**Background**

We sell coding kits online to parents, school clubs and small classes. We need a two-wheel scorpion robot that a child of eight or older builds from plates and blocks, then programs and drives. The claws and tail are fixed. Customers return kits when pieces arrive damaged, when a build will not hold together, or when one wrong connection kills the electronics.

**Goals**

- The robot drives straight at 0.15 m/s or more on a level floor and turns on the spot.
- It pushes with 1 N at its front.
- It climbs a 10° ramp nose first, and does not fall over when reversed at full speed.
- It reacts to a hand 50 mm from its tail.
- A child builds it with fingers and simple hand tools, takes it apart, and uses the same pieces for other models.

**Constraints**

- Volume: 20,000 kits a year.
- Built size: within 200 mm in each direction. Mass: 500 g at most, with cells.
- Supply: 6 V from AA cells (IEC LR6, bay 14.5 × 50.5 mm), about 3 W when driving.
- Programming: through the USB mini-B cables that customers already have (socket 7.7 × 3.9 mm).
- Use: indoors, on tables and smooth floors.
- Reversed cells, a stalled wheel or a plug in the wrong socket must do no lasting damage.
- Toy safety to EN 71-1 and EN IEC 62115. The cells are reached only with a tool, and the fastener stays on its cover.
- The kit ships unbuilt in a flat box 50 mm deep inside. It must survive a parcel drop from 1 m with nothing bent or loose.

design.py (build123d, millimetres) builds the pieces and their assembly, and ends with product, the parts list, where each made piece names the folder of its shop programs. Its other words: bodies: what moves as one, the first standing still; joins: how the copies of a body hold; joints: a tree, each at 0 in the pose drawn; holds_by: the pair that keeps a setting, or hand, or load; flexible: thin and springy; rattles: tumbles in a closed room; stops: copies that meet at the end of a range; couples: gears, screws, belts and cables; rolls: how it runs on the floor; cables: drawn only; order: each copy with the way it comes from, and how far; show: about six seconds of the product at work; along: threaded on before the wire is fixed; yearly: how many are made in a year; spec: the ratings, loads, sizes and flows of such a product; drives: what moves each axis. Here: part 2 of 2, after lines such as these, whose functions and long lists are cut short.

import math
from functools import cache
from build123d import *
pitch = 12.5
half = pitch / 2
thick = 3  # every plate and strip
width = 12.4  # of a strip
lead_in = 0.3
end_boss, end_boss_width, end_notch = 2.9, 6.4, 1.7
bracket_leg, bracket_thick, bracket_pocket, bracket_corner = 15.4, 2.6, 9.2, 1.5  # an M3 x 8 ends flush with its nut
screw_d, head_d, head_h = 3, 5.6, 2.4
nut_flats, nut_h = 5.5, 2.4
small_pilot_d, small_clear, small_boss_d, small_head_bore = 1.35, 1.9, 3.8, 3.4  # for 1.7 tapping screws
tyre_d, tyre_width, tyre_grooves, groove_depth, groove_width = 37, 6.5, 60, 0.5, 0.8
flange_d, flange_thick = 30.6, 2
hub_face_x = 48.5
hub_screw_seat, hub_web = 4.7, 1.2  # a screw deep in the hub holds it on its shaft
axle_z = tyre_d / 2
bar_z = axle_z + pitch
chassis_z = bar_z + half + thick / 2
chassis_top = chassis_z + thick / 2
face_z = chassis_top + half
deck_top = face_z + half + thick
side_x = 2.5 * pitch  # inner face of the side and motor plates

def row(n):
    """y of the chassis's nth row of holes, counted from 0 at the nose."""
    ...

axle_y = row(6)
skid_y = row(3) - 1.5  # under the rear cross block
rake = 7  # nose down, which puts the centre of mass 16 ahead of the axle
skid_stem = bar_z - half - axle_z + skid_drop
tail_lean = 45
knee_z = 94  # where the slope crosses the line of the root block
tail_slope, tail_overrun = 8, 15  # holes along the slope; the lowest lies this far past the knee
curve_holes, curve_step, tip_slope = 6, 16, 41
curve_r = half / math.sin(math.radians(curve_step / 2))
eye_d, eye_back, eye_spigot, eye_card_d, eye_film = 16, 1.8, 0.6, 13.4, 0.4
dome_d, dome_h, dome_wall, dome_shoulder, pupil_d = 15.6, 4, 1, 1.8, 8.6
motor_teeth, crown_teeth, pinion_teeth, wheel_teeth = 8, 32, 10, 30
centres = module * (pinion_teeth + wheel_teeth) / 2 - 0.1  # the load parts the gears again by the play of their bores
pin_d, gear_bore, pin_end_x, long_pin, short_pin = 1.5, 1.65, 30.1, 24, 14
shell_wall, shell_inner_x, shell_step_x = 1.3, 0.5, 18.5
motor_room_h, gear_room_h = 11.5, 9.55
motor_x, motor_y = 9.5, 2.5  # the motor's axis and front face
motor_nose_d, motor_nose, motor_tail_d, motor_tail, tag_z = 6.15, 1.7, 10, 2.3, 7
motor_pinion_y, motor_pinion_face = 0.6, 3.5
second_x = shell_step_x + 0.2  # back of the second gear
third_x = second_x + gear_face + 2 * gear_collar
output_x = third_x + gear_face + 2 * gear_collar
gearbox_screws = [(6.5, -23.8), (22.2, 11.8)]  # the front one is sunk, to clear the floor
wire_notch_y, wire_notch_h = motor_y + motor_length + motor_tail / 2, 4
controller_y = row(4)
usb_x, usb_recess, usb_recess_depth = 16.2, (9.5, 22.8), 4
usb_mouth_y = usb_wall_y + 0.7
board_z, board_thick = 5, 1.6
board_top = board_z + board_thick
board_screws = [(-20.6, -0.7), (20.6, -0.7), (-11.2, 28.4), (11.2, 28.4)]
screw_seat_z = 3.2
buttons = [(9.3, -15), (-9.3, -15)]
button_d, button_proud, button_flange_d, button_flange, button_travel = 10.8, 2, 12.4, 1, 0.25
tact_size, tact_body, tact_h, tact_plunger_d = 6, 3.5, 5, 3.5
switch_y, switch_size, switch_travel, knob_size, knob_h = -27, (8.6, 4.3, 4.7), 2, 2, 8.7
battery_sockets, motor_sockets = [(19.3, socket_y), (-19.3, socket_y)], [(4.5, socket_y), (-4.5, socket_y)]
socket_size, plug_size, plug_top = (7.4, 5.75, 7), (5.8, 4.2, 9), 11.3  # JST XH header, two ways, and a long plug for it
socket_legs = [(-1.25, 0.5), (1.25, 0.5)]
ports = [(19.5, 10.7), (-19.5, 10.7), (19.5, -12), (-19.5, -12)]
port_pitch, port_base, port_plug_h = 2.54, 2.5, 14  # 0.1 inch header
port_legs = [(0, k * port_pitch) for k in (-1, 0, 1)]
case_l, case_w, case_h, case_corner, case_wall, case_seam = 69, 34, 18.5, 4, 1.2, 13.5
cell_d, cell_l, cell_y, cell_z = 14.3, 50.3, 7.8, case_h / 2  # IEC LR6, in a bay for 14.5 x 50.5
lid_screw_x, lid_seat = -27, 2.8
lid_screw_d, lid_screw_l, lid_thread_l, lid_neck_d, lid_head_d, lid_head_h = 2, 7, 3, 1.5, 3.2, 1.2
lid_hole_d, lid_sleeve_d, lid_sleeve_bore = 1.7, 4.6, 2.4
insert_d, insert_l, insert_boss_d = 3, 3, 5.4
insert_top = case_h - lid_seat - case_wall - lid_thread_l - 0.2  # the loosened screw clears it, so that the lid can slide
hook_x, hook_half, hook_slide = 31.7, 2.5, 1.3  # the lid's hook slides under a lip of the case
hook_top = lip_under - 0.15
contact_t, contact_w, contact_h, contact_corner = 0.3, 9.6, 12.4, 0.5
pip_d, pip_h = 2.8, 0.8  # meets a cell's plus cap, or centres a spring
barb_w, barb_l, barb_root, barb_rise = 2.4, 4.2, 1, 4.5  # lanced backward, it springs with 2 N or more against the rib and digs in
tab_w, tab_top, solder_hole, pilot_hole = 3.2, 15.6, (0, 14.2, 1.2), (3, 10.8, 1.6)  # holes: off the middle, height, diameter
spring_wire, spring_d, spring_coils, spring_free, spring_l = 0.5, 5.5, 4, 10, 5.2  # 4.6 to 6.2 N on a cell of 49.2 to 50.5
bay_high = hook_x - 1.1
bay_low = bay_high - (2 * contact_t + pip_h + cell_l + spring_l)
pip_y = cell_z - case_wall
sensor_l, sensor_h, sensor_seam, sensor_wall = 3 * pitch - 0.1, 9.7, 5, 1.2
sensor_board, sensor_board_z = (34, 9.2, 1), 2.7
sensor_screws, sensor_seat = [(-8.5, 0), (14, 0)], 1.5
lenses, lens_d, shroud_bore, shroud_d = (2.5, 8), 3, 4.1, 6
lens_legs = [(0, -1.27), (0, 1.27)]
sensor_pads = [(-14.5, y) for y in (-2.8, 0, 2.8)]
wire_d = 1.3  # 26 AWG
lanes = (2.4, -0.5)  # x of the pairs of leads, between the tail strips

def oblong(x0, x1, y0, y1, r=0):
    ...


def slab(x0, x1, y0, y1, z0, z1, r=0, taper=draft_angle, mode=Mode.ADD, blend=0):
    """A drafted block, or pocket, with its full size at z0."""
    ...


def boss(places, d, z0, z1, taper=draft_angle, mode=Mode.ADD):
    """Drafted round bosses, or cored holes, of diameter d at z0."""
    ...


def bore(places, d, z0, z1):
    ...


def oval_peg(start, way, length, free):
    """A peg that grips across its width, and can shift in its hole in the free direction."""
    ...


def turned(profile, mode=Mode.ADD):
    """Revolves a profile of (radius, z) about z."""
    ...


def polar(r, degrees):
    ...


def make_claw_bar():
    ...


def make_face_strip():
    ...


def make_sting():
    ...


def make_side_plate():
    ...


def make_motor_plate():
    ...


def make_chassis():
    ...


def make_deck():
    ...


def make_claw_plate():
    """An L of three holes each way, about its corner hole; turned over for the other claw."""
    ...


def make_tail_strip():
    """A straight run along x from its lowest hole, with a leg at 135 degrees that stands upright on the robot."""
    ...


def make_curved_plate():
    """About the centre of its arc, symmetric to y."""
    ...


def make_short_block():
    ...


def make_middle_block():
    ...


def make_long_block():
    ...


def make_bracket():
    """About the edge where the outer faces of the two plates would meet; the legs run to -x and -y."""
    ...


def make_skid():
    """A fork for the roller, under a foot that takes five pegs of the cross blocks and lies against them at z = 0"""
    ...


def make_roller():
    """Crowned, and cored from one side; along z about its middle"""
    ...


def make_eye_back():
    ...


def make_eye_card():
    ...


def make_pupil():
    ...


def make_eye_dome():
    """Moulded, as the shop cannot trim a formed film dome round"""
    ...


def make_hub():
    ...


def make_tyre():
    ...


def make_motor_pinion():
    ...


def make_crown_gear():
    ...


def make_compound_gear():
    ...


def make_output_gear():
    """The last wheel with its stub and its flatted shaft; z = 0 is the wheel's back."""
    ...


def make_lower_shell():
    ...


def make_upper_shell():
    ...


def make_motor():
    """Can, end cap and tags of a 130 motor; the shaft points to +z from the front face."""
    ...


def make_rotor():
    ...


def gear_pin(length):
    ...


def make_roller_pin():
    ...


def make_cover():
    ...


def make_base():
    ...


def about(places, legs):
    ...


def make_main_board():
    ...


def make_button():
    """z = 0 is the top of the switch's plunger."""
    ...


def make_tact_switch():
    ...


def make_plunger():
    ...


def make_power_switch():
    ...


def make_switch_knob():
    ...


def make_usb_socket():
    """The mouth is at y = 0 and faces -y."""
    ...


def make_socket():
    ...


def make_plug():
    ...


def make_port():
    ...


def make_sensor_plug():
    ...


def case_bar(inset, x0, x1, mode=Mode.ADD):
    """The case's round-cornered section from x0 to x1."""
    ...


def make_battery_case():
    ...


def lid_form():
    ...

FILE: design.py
def make_case_lid():
    under = case_h - case_wall
    with BuildPart() as part:
        add(lid_form())
        case_bar(case_wall, -case_l / 2, case_l / 2, Mode.SUBTRACT)
        boss([(lid_screw_x, 0)], 5.5, under, under - lid_seat)
        bore([(lid_screw_x, 0)], small_head_bore, case_h, case_h - lid_seat)
        boss([(lid_screw_x, 0)], lid_sleeve_d, under - lid_seat, insert_top)
        boss([(lid_screw_x, 0)], lid_sleeve_bore, insert_top, under - lid_seat, mode=Mode.SUBTRACT)
        bore([(lid_screw_x, 0)], lid_hole_d, case_h, case_seam)
        with BuildSketch(Plane.XZ):
            back, toe, sole = hook_x - 1.4, hook_x + hook_slide - 0.1, hook_top - 1.3
            Polygon((back - 0.1, under), (back, sole), (toe - 0.05, sole), (toe, hook_top - lead_in), (toe - 0.6, hook_top), (hook_x, hook_top), (hook_x, under), align=None)
        extrude(amount=hook_half, both=True)
    return part.part


def contact_outline(poles, tab):
    """The corners of a contact plate that stands on y = 0."""
    x = max(poles) + contact_w / 2
    top = [(tab_w / 2, contact_h), (tab_w / 2, tab_top), (-tab_w / 2, tab_top), (-tab_w / 2, contact_h)] if tab else []
    return [(-x, 0), (x, 0), (x, contact_h), *top, (-x, contact_h)]


def contact(poles, tab):
    """A plate with a pip toward +z and a barb toward -z at each pole; a lead is soldered to the tab before the plate goes in."""
    t = contact_t
    with BuildPart() as part:
        with BuildSketch() as blank:
            Polygon(*contact_outline(poles, tab), align=None)
            fillet(blank.vertices(), contact_corner)
            for x, y, d in [pilot_hole] + [solder_hole] * tab:
                with Locations((x, y)):
                    Circle(d / 2, mode=Mode.SUBTRACT)
            for x in poles:
                add(oblong(x - barb_w / 2, x + barb_w / 2, barb_root, barb_root + barb_l), mode=Mode.SUBTRACT)
        extrude(amount=t)
        for x in poles:
            for z, mode in ((t, Mode.ADD), (0, Mode.SUBTRACT)):
                with Locations((x, pip_y, z)):
                    Cone(pip_d / 2 + pip_h, pip_d / 2, pip_h, align=(Align.CENTER, Align.CENTER, Align.MIN), mode=mode)
            run, drop = polar(barb_l, barb_rise)
            with BuildSketch(Plane.YZ.offset(x)):
                Polygon((barb_root, 0), (barb_root + run, -drop), (barb_root + run, t - drop), (barb_root, t), align=None)
            extrude(amount=barb_w / 2 - 0.01, both=True)
    return part.part


def make_end_contact():
    return contact([0], tab=True)


def make_bridge_contact():
    return contact([-cell_y, cell_y], tab=False)


def make_cell_spring():
    """The coil at a cell's minus end, as fitted."""
    with BuildPart() as part:
        boss([(0, 0)], spring_d, 0, spring_l, taper=0)
        bore([(0, 0)], spring_d - 2 * spring_wire, 0, spring_l)
    return part.part


def make_lid_insert():
    with BuildPart() as part:
        boss([(0, 0)], insert_d, 0, -insert_l, taper=0)
        bore([(0, 0)], lid_screw_d, 0, -insert_l)
    return part.part


def make_cell():
    with BuildPart() as part:
        boss([(0, 0)], cell_d, 0, cell_l - 1.2, taper=0)
        fillet(part.edges().filter_by(GeomType.CIRCLE), 0.5)
        boss([(0, 0)], 5.1, 0, cell_l, taper=0)
    return part.part


# ======== Infrared sensor

def sensor_form(z, inset=0):
    """The half of the housing from the seam to z, or with inset the room in it."""
    x, y = sensor_l / 2 - inset, width / 2 - inset
    with BuildPart() as form:
        slab(-x, x, -y, y, sensor_seam, z + math.copysign(inset, sensor_seam - z), r=0.8 - inset / 3, taper=1)
        if not inset:
            fillet(form.edges().group_by(Axis.Z)[-1 if z else 0], 0.4)
            if not z:
                bore(sensor_screws, small_head_bore, 0, sensor_seat)
    return form.part


def make_sensor_base():
    with BuildPart() as part:
        add(sensor_form(0))
        add(sensor_form(0, sensor_wall), mode=Mode.SUBTRACT)
        boss(sensor_screws, small_head_bore + 2 * sensor_wall, sensor_wall, sensor_board_z)
        bore(sensor_screws, small_head_bore, 0, sensor_seat)
        bore(sensor_screws, small_clear, 0, sensor_board_z)
        slab(-sensor_l / 2 - 1, 2 - sensor_l / 2, -3.6, 3.6, sensor_seam, sensor_seam - wire_d + 0.15, taper=0, mode=Mode.SUBTRACT)  # the lid clamps the leads here
        for x in (-pitch, 0):
            oval_peg((x, 0, 0), (0, 0, -1), thick - 0.1, (1, 0, 0))
    return part.part


def make_sensor_lid():
    top, roof, inner = sensor_board_z + sensor_board[2], sensor_h - sensor_wall, width / 2 - sensor_wall
    with BuildPart() as part:
        add(sensor_form(sensor_h))
        add(sensor_form(sensor_h, sensor_wall), mode=Mode.SUBTRACT)
        boss(sensor_screws, small_boss_d, roof, top)
        boss(sensor_screws, small_pilot_d, top, roof, mode=Mode.SUBTRACT)
        boss([(lenses[1], 0)], shroud_d, roof, top)  # stands on the board, and keeps the emitter's light from the receiver
        boss([(lenses[1], 0)], shroud_bore, top, roof, mode=Mode.SUBTRACT)
        for s in (1, -1):  # tabs that locate it in the base
            slab(-3, 1, s * (inner - 1.4), s * (inner + 0.5), roof, sensor_seam, taper=0)
            slab(-3, 1, s * (inner - 1.4), s * (inner - 0.1), sensor_seam, top + 0.4, taper=5)
        bore([(x, 0) for x in lenses], lens_d + 0.4, sensor_h, sensor_seam)
    return part.part


def make_sensor_board():
    x, y, z = sensor_board
    with BuildPart() as part:
        slab(-x / 2, x / 2, -y / 2, y / 2, 0, z, r=1, taper=0)
        bore(sensor_screws, small_clear, 0, z)
        bore(about([(u, 0) for u in lenses], lens_legs), 0.9, 0, z)
        bore(sensor_pads, 0.6, 0, z)
    return part.part


def make_lens():
    """A 3 mm lamp body with clipped leads,"""
    with BuildPart() as part:
        boss([(0, 0)], lens_d, 0, 5.3, taper=0)
        fillet(part.edges().sort_by(Axis.Z)[-1], lens_d / 2 - 0.05)
        boss([(0, 0)], lens_d + 0.8, 0, 1, taper=0)
        boss(lens_legs, 0.5, 0, -2.1, taper=0)
    return part.part


# ======== Screws and nuts

def pan_screw(d, length, head, height, point):
    """Cross-recessed pan head; z = 0 is under the head."""
    with BuildPart() as part:
        boss([(0, 0)], head, 0, height, taper=0)
        fillet(part.edges().sort_by(Axis.Z)[-1], 0.55 * height)
        turned([(0, 0), (d / 2, 0), (d / 2, point - length), (d / 2 - min(point, 0.4 * d), -length), (0, -length)])
        for plane in (Plane.XZ, Plane.YZ):
            with BuildSketch(plane):
                Polygon((-0.3 * head, height), (-0.08 * head, 0.3 * height), (0.08 * head, 0.3 * height), (0.3 * head, height), align=None)
            extrude(amount=0.065 * head, both=True, mode=Mode.SUBTRACT)
    return part.part


def make_screw(length):
    return pan_screw(screw_d, length, head_d, head_h, 0.35)


def make_tapping_screw(d, length):
    return pan_screw(d, length, 1.9 * d, 0.83 * d, 0.8 * d)


def make_lid_screw():
    neck = lid_screw_l - lid_thread_l
    with BuildPart() as part:
        add(pan_screw(lid_screw_d, lid_screw_l, lid_head_d, lid_head_h, 0.2))
        turned([(lid_neck_d / 2, 0), (lid_screw_d, 0), (lid_screw_d, -neck), (lid_neck_d / 2, -neck)], Mode.SUBTRACT)
    return part.part


def make_nut():
    corner = nut_flats / math.sqrt(3)
    with BuildPart() as part:
        with BuildSketch():
            RegularPolygon(corner, 6)
        extrude(amount=nut_h)
        turned([(screw_d / 2, 0), (nut_flats / 2, 0), (corner + 0.1, 0.35), (corner + 0.1, nut_h - 0.35), (nut_flats / 2, nut_h), (screw_d / 2, nut_h)], Mode.INTERSECT)
    return part.part


# ======== Places

X, Y, Z = Vector(1, 0, 0), Vector(0, 1, 0), Vector(0, 0, 1)
sides = (1, -1)  # left, right
up_tail = Vector(0, *polar(1, 90 + tail_lean))
off_tail = Vector(0, *polar(1, tail_lean))
along_tip = Vector(0, *polar(1, tip_slope))
down_sting = Vector(0, *polar(1, tip_slope - 90))


def place(origin, x_way=X, z_way=Z):
    return Location(Plane(origin, x_dir=x_way, z_dir=z_way))


def on_tail(k):
    """The kth hole of the tail's slope, counted from 0 at the bottom."""
    return Vector(0, row(8), knee_z) + up_tail * (k * pitch - tail_overrun)


def on_curve(k):
    """The angle, from +y, of the curved plate's kth hole, counted from 0 at the sting."""
    return 90 + tip_slope + (0.5 - k) * curve_step


curve_centre = on_tail(tail_slope) - Vector(0, *polar(curve_r, on_curve(curve_holes - 1)))
tip_centre = curve_centre + Vector(0, *polar(curve_r, on_curve(0))) + along_tip * half

stance = Location((0, axle_y, axle_z), (rake, 0, 0)) * Location((0, -axle_y, -axle_z))
nose_blocks = [place((s * 2 * pitch, row(0.5), bar_z), -Y, X) for s in sides]
face_block = place((0, row(0.5), face_z), -Y, X)
tip_block = place(tip_centre, -along_tip, -down_sting)
claw_blocks = [place((s * 6 * pitch, -1.5 * pitch, bar_z), Y, X) for s in sides]
deck_block = place((0, row(7), face_z), X, Y)
root_block = place((0, row(8), face_z + pitch), -Z, Y)  # screwed to the chassis, and leaning on the deck and its block
knee_block = place(on_tail(0.5), up_tail, off_tail)
cross_blocks = [place((0, row(n), bar_z), X, Y) for n in (2, 3)]
skid = Location((0, skid_y, bar_z - half))
roller = skid * place((0, 0, -skid_stem), Y, X)
spine_block = place(on_tail(tail_slope - 2), up_tail, off_tail)

# Block ends that take a screw, with z pointing out of the block
block_ends = [block * place((s * n * half, 0, 0), Z, X * s) for block, n, s in [
    *[(b, 2, 1) for b in (*nose_blocks, face_block, tip_block)],
    *[(b, 3, 1) for b in (*claw_blocks, root_block)],
    *[(b, 5, s) for s in sides for b in cross_blocks]]]

brackets = [place((s * (side_x + thick), row(n), chassis_top), X * s, -Y * s) for s in sides for n in (4, 8)]
# Bolts through a bracket and a plate, with z pointing from the nut's seat to the head
side_bolts = [b * place((bracket_thick, -thick - half, 0), Y, -X) for b in brackets]
top_bolts = [b * (place((-thick - half, bracket_thick, 0), X, -Y) if k % 2 else place((-thick - half, -thick, 0), X, Y)) for k, b in enumerate(brackets)]

drives = [place((0, axle_y, axle_z), X * s, Z * s) for s in sides]
on_pin = lambda x, y: place((x, y, 0), Y, X)
motor_place = place((motor_x, motor_y, 0), Z, -Y)
eyes = [place((s * 2 * pitch, 0, face_z), X, -Y) for s in sides]
cases = [place(on_tail(2.5) + X * s * (half + thick), up_tail, X * s) for s in sides]
# In a case, with z along each cell from its minus end's plate
bays = [place((bay_low + contact_t, -cell_y, cell_z), Y, X), place((bay_high - contact_t, cell_y, cell_z), Y, -X)]
sensor = place(on_tail(tail_slope - 1.5) + off_tail * half, up_tail, off_tail)
controller = place((0, controller_y, deck_top))
on_board = lambda x, y: controller * Location((x, y, board_top))


if __name__ == "__main__":
    block_2, block_3, block_5, bracket = make_short_block(), make_middle_block(), make_long_block(), make_bracket()
    claw_plate, side_plate, motor_plate = make_claw_plate(), make_side_plate(), make_motor_plate()
    tail_strip, curved_plate, hub, tyre = make_tail_strip(), make_curved_plate(), make_hub(), make_tyre()
    eye, card, pupil, dome = make_eye_back(), make_eye_card(), make_pupil(), make_eye_dome()
    lower_shell, upper_shell, motor, rotor = make_lower_shell(), make_upper_shell(), make_motor(), make_rotor()
    pinion, crown_gear, compound_gear, output_gear = make_motor_pinion(), make_crown_gear(), make_compound_gear(), make_output_gear()
    case, lid, end_contact, bridge_contact, cell = make_battery_case(), make_case_lid(), make_end_contact(), make_bridge_contact(), make_cell()
    cell_spring, lid_insert, lid_screw = make_cell_spring(), make_lid_insert(), make_lid_screw()
    button, tact_switch, plunger = make_button(), make_tact_switch(), make_plunger()
    socket, plug, port, lens = make_socket(), make_plug(), make_port(), make_lens()
    long_screw, short_screw, nut = make_screw(10), make_screw(8), make_nut()
    gearbox_screw, cover_screw, small_screw = make_tapping_screw(2.2, 16), make_tapping_screw(2.2, 8), make_tapping_screw(1.7, 6)
    pin_a, pin_b = gear_pin(long_pin), gear_pin(short_pin)
    sensor_top = sensor_board_z + sensor_board[2]

    assembly = Compound(children=[
        stance * Location((0, row(4), chassis_z)) * make_chassis(),  # Chassis-1
        stance * Location((0, row(3.5), deck_top - thick / 2)) * make_deck(),  # Deck-1
        stance * place((0, thick / 2, bar_z), X, -Y) * make_claw_bar(),  # Claw bar-1
        stance * place((0, thick / 2, face_z), X, -Y) * make_face_strip(),  # Face strip-1
        stance * place(tip_centre - along_tip * (pitch + thick / 2) + down_sting * pitch, down_sting, -along_tip) * make_sting(),  # Sting-1
        *[stance * place((s * 6 * pitch, -half, chassis_z), -Y, -Z * s) * claw_plate for s in sides],  # Claw plate
        *[stance * place((s * (side_x + thick / 2), row(2), bar_z + pitch), Y, X) * side_plate for s in sides],  # Side plate
        *[stance * place((s * (side_x + thick / 2), axle_y, axle_z + half), Y, X) * motor_plate for s in sides],  # Motor plate
        *[stance * place(on_tail(0) + X * s * (half + thick / 2), up_tail, -X) * tail_strip for s in sides],  # Tail strip
        *[stance * place(curve_centre + X * s * (half + thick / 2), (0, *polar(1, on_curve(2.5) - 90)), X) * curved_plate for s in sides],  # Curved plate
        *[stance * p * block_2 for p in (*nose_blocks, face_block, tip_block, knee_block)],  # Short block
        *[stance * p * block_3 for p in (*claw_blocks, root_block, deck_block)],  # Middle block
        *[stance * p * block_5 for p in (*cross_blocks, spine_block)],  # Long block
        *[stance * p * bracket for p in brackets],  # Bracket
        stance * skid * make_skid(),  # Skid-1
        stance * roller * make_roller(),  # Roller-1
        stance * roller * Location((0, 0, -short_pin / 2)) * make_roller_pin(),  # Roller pin-1
        *[stance * p * Location((0, 0, thick), (0, 0, 30)) * long_screw for p in block_ends],  # Block screw
        *[stance * p * Location((0, 0, -end_boss - nut_h)) * nut for p in block_ends],  # Block nut
        *[stance * p * Location((0, 0, thick + bracket_thick)) * short_screw for p in side_bolts + top_bolts],  # Bracket screw
        *[stance * p * Location((0, 0, -nut_h)) * nut for p in side_bolts + top_bolts],  # Bracket nut
        *[stance * p * eye for p in eyes],  # Eye back
        *[stance * p * Location((0, 0, eye_back + eye_spigot)) * card for p in eyes],  # Eye card
        *[stance * p * Location((0, (pupil_d - dome_d) / 2 + dome_wall + 0.03, eye_back + eye_spigot + eye_film)) * pupil for p in eyes],  # Pupil
        *[stance * p * Location((0, 0, eye_back)) * dome for p in eyes],  # Eye dome
        *[stance * p * on_pin(hub_face_x, 0) * hub for p in drives],  # Hub
        *[stance * p * on_pin(hub_face_x - hub_screw_seat, 0) * small_screw for p in drives],  # Hub screw
        *[stance * p * on_pin(hub_face_x - flange_thick - tyre_width / 2, 0) * tyre for p in drives],  # Tyre
        *[stance * p * lower_shell for p in drives],  # Lower shell
        *[stance * p * upper_shell for p in drives],  # Upper shell
        *[stance * p * motor_place * motor for p in drives],  # Motor
        *[stance * p * motor_place * rotor for p in drives],  # Rotor
        *[stance * p * place((motor_x, motor_pinion_y, 0), X, -Y) * pinion for p in drives],  # Motor pinion
        *[stance * p * on_pin(motor_x, -centres) * crown_gear for p in drives],  # Crown gear
        *[stance * p * on_pin(x, y) * compound_gear for p in drives for x, y in ((second_x, -2 * centres), (third_x, -centres))],  # Compound gear
        *[stance * p * on_pin(output_x, 0) * output_gear for p in drives],  # Output gear
        *[stance * p * on_pin(pin_end_x - long_pin, -centres) * pin_a for p in drives],  # Long pin
        *[stance * p * on_pin(pin_end_x - short_pin, -2 * centres) * pin_b for p in drives],  # Short pin
        *[stance * p * Location((x, y, gear_room_h)) * gearbox_screw for p in drives for x, y in gearbox_screws],  # Gearbox screw
        *[stance * p * on_pin(side_x + thick, pitch) * short_screw for p in drives],  # Motor screw
        *[stance * p * place((side_x - shell_wall, pitch, 0), Z, -X) * nut for p in drives],  # Motor nut
        stance * controller * make_cover(),  # Cover-1
        stance * controller * make_base(),  # Base-1
        stance * controller * Location((0, 0, board_z)) * make_main_board(),  # Main board-1
        *[stance * controller * place((x, y, screw_seat_z), X, -Z) * cover_screw for x, y in board_screws],  # Cover screw
        *[stance * on_board(*at) * Location((0, 0, tact_h)) * button for at in buttons],  # Button
        *[stance * on_board(*at) * tact_switch for at in buttons],  # Tact switch
        *[stance * on_board(*at) * plunger for at in buttons],  # Plunger
        stance * on_board(0, switch_y) * make_power_switch(),  # Power switch-1
        stance * on_board(switch_travel / 2, switch_y) * make_switch_knob(),  # Switch knob-1
        stance * on_board(usb_x, usb_mouth_y) * make_usb_socket(),  # USB socket-1
        *[stance * on_board(*at) * socket for at in battery_sockets],  # Battery socket
        *[stance * on_board(*at) * socket for at in motor_sockets],  # Motor socket
        *[stance * on_board(*at) * port for at in ports],  # Port
        *[stance * on_board(*at) * plug for at in battery_sockets],  # Battery plug
        *[stance * on_board(*at) * plug for at in motor_sockets],  # Motor plug
        stance * on_board(*ports[0]) * make_sensor_plug(),  # Sensor plug-1
        *[stance * p * case for p in cases],  # Battery case
        *[stance * p * lid for p in cases],  # Case lid
        *[stance * p * place((bay_low, y, case_wall), Y, X) * end_contact for p in cases for y in (cell_y, -cell_y)],  # End contact
        *[stance * p * place((bay_high, 0, case_wall), -Y, -X) * bridge_contact for p in cases],  # Bridge contact
        *[stance * p * bay * cell_spring for p in cases for bay in bays],  # Cell spring
        *[stance * p * bay * Location((0, 0, spring_l)) * cell for p in cases for bay in bays],  # Cell
        *[stance * p * Location((lid_screw_x, 0, insert_top)) * lid_insert for p in cases],  # Lid insert
        *[stance * p * Location((lid_screw_x, 0, case_h - lid_seat)) * lid_screw for p in cases],  # Lid screw
        *[stance * p * Location((half, 0, case_wall)) * short_screw for p in cases],  # Case screw
        *[stance * p * Location((half, 0, -thick - nut_h)) * nut for p in cases],  # Case nut
        stance * sensor * make_sensor_base(),  # Sensor base-1
        stance * sensor * make_sensor_lid(),  # Sensor lid-1
        *[stance * sensor * place((x, y, sensor_seat), X, -Z) * small_screw for x, y in sensor_screws],  # Sensor screw
        stance * sensor * Location((0, 0, sensor_board_z)) * make_sensor_board(),  # Sensor board-1
        stance * sensor * Location((lenses[0], 0, sensor_top)) * lens,  # Emitter-1
        stance * sensor * Location((lenses[1], 0, sensor_top)) * lens,  # Phototransistor-1
    ])


# ======== The product

# Electrics. The only rail from the cells: two cases of 2 x AA, in series on the main board, 6 V, 1.9 A at double stall.
#   Case 1, case 2 -> white plugs J1, J2 -> 1.5 A resettable fuse -> two MOSFETs back to back -> VM.
#   The slide switch carries only their gates' current; off, or with reversed cells, they block.
#   VM, 6 V -> two bridges of AO3401A and AO3400A MOSFETs (4 A) -> a 0.35 A resettable fuse each -> red plugs J3, J4 -> left, right motor.
#   The gates are interlocked, so that no state of the two inputs shorts the rail: both low coasts, both high brakes.
#   A motor's fuse opens on a stall, or on a case plugged into its socket. A 7 V suppressor on VM takes what pushed wheels generate,
#   and a two-way one across each motor its switching spikes.
#   The USB socket's lines pass a suppressor array. VM or USB 5 V, each through its diode
#   -> 100 uF -> MCP1703A, 3.3 V, 0.1 A (in regulation down to VM = 3.7 V)
#   -> ATmega328P, CH340N, remote receiver, buzzer. The two buttons are on the board.
#   Port J5 -> black plug -> infrared sensor: red from a MOSFET that pulses the emitter (3.3 V, 20 mA), white to an ADC input
#   with a 1k pull-up. The reading with the emitter off is taken from that with it on, which leaves the reflection.
#   The power switch is the stop: it cuts the motors. There are no encoders, mechanical brakes or fans.

def spot(point):
    """A point of the level chassis, as the robot stands."""
    return list((stance * Location(point)).position)


def heading(way):
    return list(Vector(way).rotate(Axis.X, rake))


def tangents(points):
    """At each point of a line, the way in which it leaves toward the next."""
    ways = [((b - p).normalized() + (p - a).normalized()).normalized() for a, p, b in zip(points, points[1:], points[2:])]
    return [(points[1] - points[0]).normalized(), *ways, (points[-1] - points[-2]).normalized()]


def wire(colour, points):
    """A 26 AWG lead through these points."""
    points = [Vector(p) for p in points]
    return {"d": wire_d, "finish": f"{colour} plastic", "through": [["frame", spot(p), heading(w)] for p, w in zip(points, tangents(points))]}


def beside(line, first, last, d):
    """One wire of a flat lead, d off its middle line; the lead's width turns evenly from the direction first to last."""
    line, across = [Vector(p) for p in line], [first]
    ways = tangents(line)
    for w in ways:
        across.append((across[-1] - w * across[-1].dot(w)).normalized())
    twist = math.degrees(math.atan2(across[-1].cross(last).dot(ways[-1]), across[-1].dot(last))) / (len(line) - 1)
    return [p + a.rotate(Axis((0, 0, 0), w), k * twist) * d for k, (p, a, w) in enumerate(zip(line, across[1:], ways))]


def within(frame, *points):
    return [(frame * Location(p)).position for p in points]


def into_plug(at, leg, top):
    return within(on_board(*at), (*leg, top + 1), (*leg, top - 1.4))


def over_knee(x, layer):
    """Up the back of the knee block and forward over its end, between the tail strips; leads lie there in layers."""
    g = layer * (wire_d + 0.3)
    return within(knee_block, (-6, x, 8.5 + g), (4, x, 8.7 + g), (9.5, x, 8.7 + g), (13.3 + 0.7 * g, x, 7 + 0.7 * g), (15 + g, x, 3))


def battery_lead(k, pole):
    """From a contact, out through its notch in the case's lower end and over the knee, to a white plug."""
    s, y, z, d, lane = sides[k], pole * cell_y, case_wall + solder_hole[1], pole * 0.72, lanes[k]
    inside = within(cases[k], (bay_low, y, z), (-case_l / 2 + 2, y, z), (-case_l / 2 - 0.5, y, z), (-41.5, 0.8 * y - s, z - 3), (-44.5, 0.35 * y - 2.5 * s, z - 8))
    behind = beside(within(knee_block, (-19.5, s * 11, 5), (-16.5, lane + s * 4, 7.3), (-12, lane + s * 0.8, 8.3)), off_tail * -s, X * -s, d)
    slack = [[(2.4, 102.5, 96), (2, 98, 91), (1.8, 94.5, 85.5), (3.8, 90, 81.5), (9.5, 87, 79.5), (16, 85, 78.7)],
             [(-2.5, 102, 97.5), (-4.5, 94.5, 95.5), (-8.2, 85.5, 93.5), (-14.5, 82.5, 89.5), (-19, 83, 81.5)]][k]
    return wire("red" if pole > 0 else "black", inside + behind + over_knee(lane - s * d, 0) + beside(slack, X * -s, -X, d)
                + into_plug(battery_sockets[k], socket_legs[pole < 0], plug_top))


def motor_lead(k, pole):
    """From a tag, out of the shell, up behind the chassis and over the knee; its slack makes a loop above the red plugs."""
    s, d, lane = sides[k], pole * 0.72, lanes[1 - k]
    inside = within(drives[k], *[(x, y, s * pole * z) for x, y, z in [
        (motor_x + 0.2, wire_notch_y, tag_z), (motor_x + 1.5, wire_notch_y, tag_z - 0.2), (14.5, wire_notch_y, 4.7),
        (shell_step_x - shell_wall, wire_notch_y, 3), (shell_step_x + 0.5, wire_notch_y, 2.4)]])
    behind = [(s * 22.9, 114.6, axle_z + 2.2 * d), (s * 24.3, 119.2, 19 + 1.7 * d), (s * (21.3 + d / 2), 123.3, 21 + 1.3 * d), (s * (15 + d), 123.5, 25.5 + d),
              (s * (8 + d), 121, 35 + d / 2), (1 + s * d, 119.5 - 1.5 * s, 54), (lane + s * d, 121, 68),
              *within(knee_block, (-19.5, lane + s * d, 2), (-15.5, lane + s * d, 10))]
    slack = [[(0.3, 101, 98), (0.5, 95.5, 94.5), (-1.5, 91, 90.5), (-2.3, 88, 85.5), (0.5, 85, 80.5)],
             [(3.3, 101, 97.5), (4.5, 96, 94), (7.5, 93, 90), (9.8, 92.5, 85), (8, 94.5, 79), (2.5, 95.5, 76), (-2, 92, 77), (-4.3, 87, 78)]][k]
    return wire("red" if pole > 0 else "black", inside + behind + over_knee(lane + s * d, 1) + beside(slack, X * s, X * s, d)
                + into_plug(motor_sockets[k], socket_legs[s * pole > 0], plug_top))


def sensor_lead(k, colour):
    """From a pad, down the back of the spine and forward above the other leads, to the black plug."""
    x, y = sensor_pads[k]
    z, d = sensor_board_z + sensor_board[2] + wire_d / 2 - 0.02, (k - 1) * 1.4
    behind = within(sensor, (x, y, z), (-sensor_l / 2 - 2, y, z + 0.15), (-34, d, 3), (-48, 1 + d, 2), (-54, 1.5 + d, -3))
    slack = [(1.5, 100, 100.5), (1, 93, 98), (2, 85, 98), (9, 77, 95), (14, 72.5, 90), (18, 70.5, 84.5)]
    return wire(colour, behind + beside(slack, X, Y, d) + into_plug(ports[0], port_legs[k], port_base + port_plug_h))


def moulded(name, finish, material="ABS"):
    return {name: {"folder": name.lower().replace(" ", "_"), "material": material, "finish": finish}}


def bought(name, what, finish, **more):
    return {name: {"bought": what, "finish": finish, **more}}


def put(copies, way=None, travel=15, path=(), **more):
    step = {"put": [copies] if isinstance(copies, str) else list(copies), **more}
    if path:
        return {**step, "path": [heading(move) for move in path]}
    return step if way is None else {**step, "from": heading(way), "travel": travel}


def group(name, *steps):
    return {"group": name, "steps": list(steps)}


def numbered(name, numbers):
    return [f"{name}-{n}" for n in numbers]


def with_nuts(name, copy, frame, nuts):
    return group(name, put(copy), put(numbered("Block nut", nuts), frame.z_axis.direction, 12))


def block_screws(*numbers):
    return [put(f"Block screw-{n}", block_ends[n - 1].z_axis.direction) for n in numbers]

def drive_steps(n):
    """Builds gearmotor n, hangs it on its plate and brackets, and screws these to the chassis.

    The cross blocks come later, so that fingers and spanner reach the front nut from the open nose."""
    out, up = X * sides[n - 1], Z * sides[n - 1]
    front, rear = 2 * n - 1, 2 * n
    return [
        group(f"motor {n}", put([f"Motor-{n}", f"Rotor-{n}"]), put(f"Motor pinion-{n}", -Y)),
        group(f"train {n}", put([f"Long pin-{n}", f"Short pin-{n}"]), put(f"Crown gear-{n}", -out, 25), put(f"Compound gear-{front}", out),
              put(f"Compound gear-{rear}", out), put(f"Output gear-{n}", out, 20), put(f"@motor {n}", Y, 20)),
        group(f"gearmotor {n}", put(f"Lower shell-{n}"), put(f"@train {n}", up, 20), put(f"Motor nut-{n}", up), put(f"Upper shell-{n}", up),
              put(numbered("Gearbox screw", (front, rear)), up, 20)),
        group(f"drive {n}", put(f"Motor plate-{n}"), put(numbered("Bracket", (front, rear)), out), put(numbered("Bracket screw", (front, rear)), -out),
              put(numbered("Bracket nut", (front, rear)), out), put(f"@gearmotor {n}", -out, 20), put(f"Motor screw-{n}", out)),
        put(f"@drive {n}", out, 40),
        put(f"Bracket screw-{4 + front}", Z), put(f"Bracket nut-{4 + front}", path=[[0, 0, -2.5], [0, -12, 0]]),
        put(f"Bracket screw-{4 + rear}", -Z, 35), put(f"Bracket nut-{4 + rear}", Z),
        group(f"wheel {n}", put(f"Hub-{n}"), put(f"Tyre-{n}", -out)), put(f"@wheel {n}", out), put(f"Hub screw-{n}", out)]


def tail_side_steps(n):
    """Fits the contacts of case n and bolts it to its tail strip, while the nut's side is open."""
    out, low, high = X * sides[n - 1], 2 * n - 1, 2 * n
    return [group(f"minus contact {n}", put(f"End contact-{high}"), put(f"Cell spring-{low}", up_tail)),
            group(f"bridge {n}", put(f"Bridge contact-{n}"), put(f"Cell spring-{high}", -up_tail)),
            group(f"case {n}", put(f"Battery case-{n}"), put(f"Lid insert-{n}", out), put(f"End contact-{low}", out, 20),
                  put(f"@minus contact {n}", out, 20), put(f"@bridge {n}", out, 20)),
            group(f"tail side {n}", put(f"Tail strip-{n}"), put(f"@case {n}", out), put(f"Case screw-{n}", out, 30), put(f"Case nut-{n}", -out))]


def cell_steps(n):
    out = X * sides[n - 1]
    return [put(numbered("Cell", (2 * n - 1, 2 * n)), out, 20), put(f"Case lid-{n}", path=[-up_tail * hook_slide, out * 15]), put(f"Lid screw-{n}", out)]


def eye_steps(n):
    return [group(f"eye {n}", put(f"Eye back-{n}"), *[put(f"{name}-{n}", -Y) for name in ("Eye card", "Pupil", "Eye dome")]), put(f"@eye {n}", -Y)]


def drive_joints(side, n):
    at = lambda x, y: spot(*within(drives[n - 1], (x, y, 0)))
    return [{"name": f"{side} {name}", "type": "hinge", "on": "frame", "moves": f"{side} {name}", "at": where, "axis": heading(axis)} for name, where, axis in [
        ("wheel", at(side_x, 0), X), ("third gear", at(third_x + 3, -centres), X), ("second gear", at(second_x + 3, -2 * centres), X),
        ("crown gear", at(motor_x + 6, -centres), X), ("rotor", at(motor_x, motor_y), Y)]]


def drive_couples(side, n):
    spur, crown = -wheel_teeth / pinion_teeth, -sides[n - 1] * crown_teeth / motor_teeth
    train = [("wheel", f"Output gear-{n}"), ("third gear", f"Compound gear-{2 * n}"), ("second gear", f"Compound gear-{2 * n - 1}"),
             ("crown gear", f"Crown gear-{n}"), ("rotor", f"Motor pinion-{n}")]
    return [{"follows": f"{side} {fast}", "drive": f"{side} {slow}", "ratio": ratio, "between": [pinion, wheel]}
            for (slow, wheel), (fast, pinion), ratio in zip(train, train[1:], (spur, spur, spur, crown))]


blue, yellow, white, black, olive = "#1c42b4 plastic", "#eeb428 plastic", "#e6e8e4 plastic", "#1b1d1c plastic", "#2e332b plastic"
ivory, dark_steel, acetal = "#f2efe2 plastic", "blackened steel", "acetal (POM)"
motor_name = "DC motor size 130, 6 V 1 W, 11000 rpm, 1 A stalled, with a knurled shaft and 100 nF across its tags"
tact_name, slide_name = "tact switch 6 x 6 x 5, 1.6 N, 12 V 50 mA", "slide switch SPDT OS102011MS2QN1, 12 V 0.1 A"
named_sides = (("left", 1), ("right", 2))
on_main_board = [*numbered("Tact switch", (1, 2)), "Power switch-1", "USB socket-1", *numbered("Battery socket", (1, 2)),
                 *numbered("Motor socket", (1, 2)), *numbered("Port", range(1, 5))]

product = {
    "name": "STEMbot scorpion, a two-wheel robot from a block coding kit",
    "yearly": 20000,
    "pieces": {
        **moulded("Chassis", black), **moulded("Deck", black), **moulded("Claw bar", blue), **moulded("Face strip", blue),
        **moulded("Sting", blue), **moulded("Tail strip", blue), **moulded("Claw plate", yellow), **moulded("Side plate", yellow),
        **moulded("Curved plate", yellow), **moulded("Bracket", yellow), **moulded("Motor plate", white),
        **moulded("Short block", olive), **moulded("Middle block", olive), **moulded("Long block", olive), **moulded("Skid", black, acetal),
        **moulded("Roller", black, acetal),
        **moulded("Eye back", "#34343c plastic", "PS"), **moulded("Eye dome", "clear", "PS"),
        "Eye card": {"folder": "eye_card", "material": "PET", "finish": "#d4dcf0 plastic"},
        "Pupil": {"folder": "pupil", "material": "PET", "finish": "#26292b plastic", "rattles": True},
        **moulded("Hub", white), **moulded("Tyre", "black rubber", "TPE"), **moulded("Lower shell", white), **moulded("Upper shell", white),
        **moulded("Motor pinion", ivory, acetal), **moulded("Crown gear", ivory, acetal),
        **moulded("Compound gear", ivory, acetal), **moulded("Output gear", ivory, acetal),
        **moulded("Cover", "#3c3e46 translucent plastic", "PC"), **moulded("Base", "#232528 plastic", "PC"), **moulded("Button", "#ff7a26 plastic"),
        **moulded("Battery case", white), **moulded("Case lid", white), **moulded("Sensor base", black), **moulded("Sensor lid", black),
        "Main board": {"folder": "main_board", "material": "FR4", "finish": "black"},
        "Sensor board": {"folder": "sensor_board", "material": "FR4", "finish": "green"},
        "End contact": {"folder": "end_contact", "material": "brass C260", "finish": "nickel", "flexible": True},
        "Bridge contact": {"folder": "bridge_contact", "material": "brass C260", "finish": "nickel", "flexible": True},
        "Cell spring": {"folder": "cell_spring", "material": "spring steel", "finish": "nickel"},
        **bought("Block screw", "ISO7045 M3x10", dark_steel), **bought("Block nut", "ISO4032 M3", dark_steel),
        **bought("Bracket screw", "ISO7045 M3x8", dark_steel), **bought("Bracket nut", "ISO4032 M3", dark_steel),
        **bought("Motor screw", "ISO7045 M3x8", dark_steel), **bought("Motor nut", "ISO4032 M3", dark_steel),
        **bought("Case screw", "ISO7045 M3x8", dark_steel), **bought("Case nut", "ISO4032 M3", dark_steel),
        **bought("Gearbox screw", "TAPPING 2.2x16", "zinc steel"), **bought("Cover screw", "TAPPING 2.2x8", "zinc steel"),
        **bought("Sensor screw", "TAPPING 1.7x6", "zinc steel"), **bought("Hub screw", "TAPPING 1.7x6", "zinc steel"),
        **bought("Lid screw", "captive pan screw M2 x 7, cross recess, thread 3 long, neck 1.5", "zinc steel", grams=0.2,
                 threads=[{"male": True, "d": lid_screw_d, "pitch": 0.4, "from": [0, 0, lid_thread_l - lid_screw_l], "to": [0, 0, -lid_screw_l]}]),
        **bought("Lid insert", "INSERT M2x3", "brass"),
        **bought("Long pin", "gear axle 1.5 x 24, hardened and ground steel", "steel", grams=0.33),
        **bought("Short pin", "gear axle 1.5 x 14, hardened and ground steel", "steel", grams=0.2),
        **bought("Roller pin", "toy axle 1.5 x 14, steel, with a straight knurl at one end", "steel", grams=0.2),
        **bought("Motor", motor_name, "zinc steel", grams=12), **bought("Rotor", motor_name, "steel", grams=6),
        **bought("Cell", "CELL AA", "#b8902c paint", grams=23),
        **bought("Tact switch", tact_name, black, grams=0.2), **bought("Plunger", tact_name, black, grams=0.05),
        **bought("Power switch", slide_name, "nickel", grams=0.4), **bought("Switch knob", slide_name, black, grams=0.05),
        **bought("USB socket", "USB mini-B socket", "nickel", grams=0.7),
        **bought("Battery socket", "JST XH header, 2 pins, 3 A", white, grams=0.3),
        **bought("Motor socket", "JST XH header, 2 pins, 3 A, red", "#a82020 plastic", grams=0.3),
        **bought("Port", "pin header 1 x 3, 2.54 mm", black, grams=0.2),
        **bought("Battery plug", "long crimp plug for a 2.5 mm XH header, 2 pins, 3 A", white, grams=0.3),
        **bought("Motor plug", "long crimp plug for a 2.5 mm XH header, 2 pins, 3 A, red", "#a82020 plastic", grams=0.3),
        **bought("Sensor plug", "crimp plug 1 x 3, 2.54 mm", black, grams=0.4),
        **bought("Emitter", "infrared LED 3 mm, 940 nm, 20 mA", "clear", grams=0.1),
        **bought("Phototransistor", "phototransistor 3 mm SFH309FA, with daylight filter", black, grams=0.1),
    },
    "bodies": {
        "frame": ["Chassis-1"],
        **{f"{side} {name}": copies for side, n in named_sides for name, copies in [
            ("wheel", [f"Output gear-{n}", f"Hub-{n}", f"Hub screw-{n}", f"Tyre-{n}"]), ("third gear", [f"Compound gear-{2 * n}"]),
            ("second gear", [f"Compound gear-{2 * n - 1}"]), ("crown gear", [f"Crown gear-{n}"]),
            ("rotor", [f"Rotor-{n}", f"Motor pinion-{n}"]), ("button", [f"Button-{n}", f"Plunger-{n}"])]},
        "power": ["Switch knob-1"],
        "roller": ["Roller-1"],
    },
    "joins": [
        *[[copy, "Chassis-1", "press"] for copy in (*numbered("Short block", (1, 2, 3)), "Middle block-4", "Long block-1", "Long block-2")],
        *[[copy, "Deck-1", "press"] for copy in ("Short block-3", "Middle block-4", "Base-1")],
        *[[copy, "Skid-1", "press"] for copy in ("Long block-1", "Long block-2", "Roller pin-1")],
        ["Sensor base-1", "Long block-3", "press"], ["Sensor plug-1", "Port-1", "press"],
        *[[copy, "Main board-1", "solder"] for copy in on_main_board],
        *[[copy, "Sensor board-1", "solder"] for copy in ("Emitter-1", "Phototransistor-1")],
        *[join for n in (1, 2) for join in [
            [f"Middle block-{n}", f"Claw plate-{n}", "press"], ["Middle block-3", f"Tail strip-{n}", "press"],
            ["Long block-3", f"Tail strip-{n}", "press"], ["Long block-3", f"Curved plate-{n}", "press"],
            ["Short block-4", f"Curved plate-{n}", "press"], ["Short block-5", f"Tail strip-{n}", "press"],
            [f"Battery case-{n}", f"Tail strip-{n}", "press"],
            [f"Lid insert-{n}", f"Battery case-{n}", "press"],
            [f"Cell spring-{2 * n - 1}", f"End contact-{2 * n}", "solder"], [f"Cell spring-{2 * n}", f"Bridge contact-{n}", "solder"],
            [f"Button-{n}", f"Plunger-{n}", "rests"], [f"Eye back-{n}", "Face strip-1", "press"],
            [f"Eye card-{n}", f"Eye back-{n}", "glue"], [f"Eye dome-{n}", f"Eye back-{n}", "weld"],
            [f"Output gear-{n}", f"Hub-{n}", "press"], [f"Hub-{n}", f"Tyre-{n}", "press"], [f"Rotor-{n}", f"Motor pinion-{n}", "press"],
            [f"Battery plug-{n}", f"Battery socket-{n}", "press"], [f"Motor plug-{n}", f"Motor socket-{n}", "press"]]],
    ],
    "joints": [
        *[joint for side, n in named_sides for joint in drive_joints(side, n)],
        {"name": "roller", "type": "hinge", "on": "frame", "moves": "roller", "at": spot(roller.position), "axis": heading(X)},
        *[{"name": f"{side} button", "type": "slide", "on": "frame", "moves": f"{side} button", "at": spot(on_board(*buttons[n - 1]).position + Z * tact_h),
           "axis": heading(-Z), "range": [0, button_travel], "holds_by": [f"Plunger-{n}", f"Tact switch-{n}"]} for side, n in named_sides],
        {"name": "power", "type": "slide", "on": "frame", "moves": "power", "at": spot(on_board(switch_travel / 2, switch_y).position + Z * 2),
         "axis": [-1, 0, 0], "range": [0, switch_travel], "holds_by": ["Switch knob-1", "Power switch-1"]},
    ],
    "stops": [
        *[{"joint": f"{side} button", "at": button_travel, "between": [f"Plunger-{n}", f"Tact switch-{n}"]} for side, n in named_sides],
        *[{"joint": "power", "at": at, "between": ["Switch knob-1", "Power switch-1"]} for at in (0, switch_travel)],
    ],
    "couples": [couple for side, n in named_sides for couple in drive_couples(side, n)],
    # 108:1 from 11,000 rpm gives 102 rpm, 0.2 m/s; 0.9 A through bridge and fuse gives over 2.6 mN m, and 0.15 N m after the gears' losses
    "drives": [{"joint": f"{side} wheel", "by": [f"Motor-{n}", f"Rotor-{n}"], "rated": 0.04, "peak": 0.15, "speed": 600} for side, n in named_sides],
    "rolls": {"along": [0, -1, 0], "wheels": [*[[f"{side} wheel", f"Tyre-{n}"] for side, n in named_sides], ["roller", "Roller-1"]]},
    "cables": [*[lead(k, pole) for lead in (battery_lead, motor_lead) for k in (0, 1) for pole in (1, -1)],
               *[sensor_lead(k, colour) for k, colour in enumerate(("white", "red", "black"))]],
    "order": [
        put("Chassis-1"),
        group("sensor print", put("Sensor board-1"), put(["Emitter-1", "Phototransistor-1"], off_tail)),
        group("sensor", put("Sensor base-1"), put("@sensor print", off_tail), put("Sensor lid-1", off_tail),
              put(numbered("Sensor screw", (1, 2)), -off_tail)),
        with_nuts("root block", "Middle block-3", root_block, [7]), with_nuts("tip block", "Short block-4", tip_block, [4]),
        *tail_side_steps(1), *tail_side_steps(2),
        group("tail", put("@tail side 2"), put("@root block", X), put(["Short block-5", "Long block-3"], X), put("Curved plate-2", -X),
              put("@tip block", X), put("@tail side 1", X), put("Curved plate-1", X), put("Sting-1", -along_tip), *block_screws(4), put("@sensor", off_tail)),
        put("@tail", Z), *block_screws(7),
        *drive_steps(1), *drive_steps(2),
        with_nuts("cross block 1", "Long block-1", cross_blocks[0], (8, 10)), put("@cross block 1", -Z),
        with_nuts("cross block 2", "Long block-2", cross_blocks[1], (9, 11)), put("@cross block 2", -Z, 35),
        *[step for n in (1, 2) for step in (with_nuts(f"nose block {n}", f"Short block-{n}", nose_blocks[n - 1], [n]), put(f"@nose block {n}", -Z))],
        group("skid", put("Skid-1"), put("Roller-1", -Z), put("Roller pin-1", X)), put("@skid", -Z, 25),
        with_nuts("face block", "Short block-3", face_block, [3]), put("@face block", Z), put("Middle block-4", Z), put("Deck-1", Z),
        put("Side plate-1", X), put("Side plate-2", -X), *block_screws(8, 9, 10, 11),
        *[with_nuts(f"claw block {n}", f"Middle block-{n}", claw_blocks[n - 1], [4 + n]) for n in (1, 2)],
        group("claws", put("Claw bar-1"), put("@claw block 1", -Y), put("@claw block 2", -Y), *block_screws(5, 6), put(numbered("Claw plate", (1, 2)), Z)),
        put("@claws", -Y), *block_screws(1, 2),
        put("Face strip-1", -Y), *block_screws(3), *eye_steps(1), *eye_steps(2),
        *cell_steps(1), *cell_steps(2),
        group("main print", put("Main board-1"), *[put([f"Tact switch-{n}", f"Plunger-{n}"], Z) for n in (1, 2)],
              put(["Power switch-1", "Switch knob-1"], Z), put(on_main_board[3:], Z)),
        group("controller", put("Cover-1"), put(numbered("Button", (1, 2)), -Z, 20), put("@main print", -Z, 20), put("Base-1", -Z),
              put(numbered("Cover screw", range(1, 5)), -Z)),
        put("@controller", path=[[0, 0, 6], [0, -140, 0]]),
        put([*numbered("Battery plug", (1, 2)), *numbered("Motor plug", (1, 2)), "Sensor plug-1"], Z, 10),
    ],
    "show": [
        {"move": {"left button": button_travel}, "seconds": 0.3}, {"move": {"left button": 0}, "seconds": 0.3},
        {"move": {"roll": 240}, "seconds": 2}, {"move": {"roll": 120}, "seconds": 1},
        {"move": {"roll": 200}, "seconds": 0.8}, {"move": {"roll": 0}, "seconds": 1.6},
    ],
    "spec": {"grams": 420, "volts": 6, "watts": 3,
             "loads": [{"on": "Claw bar-1", "newtons": 1, "way": [0, 1, 0], "at": spot((0, 0, bar_z))}]},
}
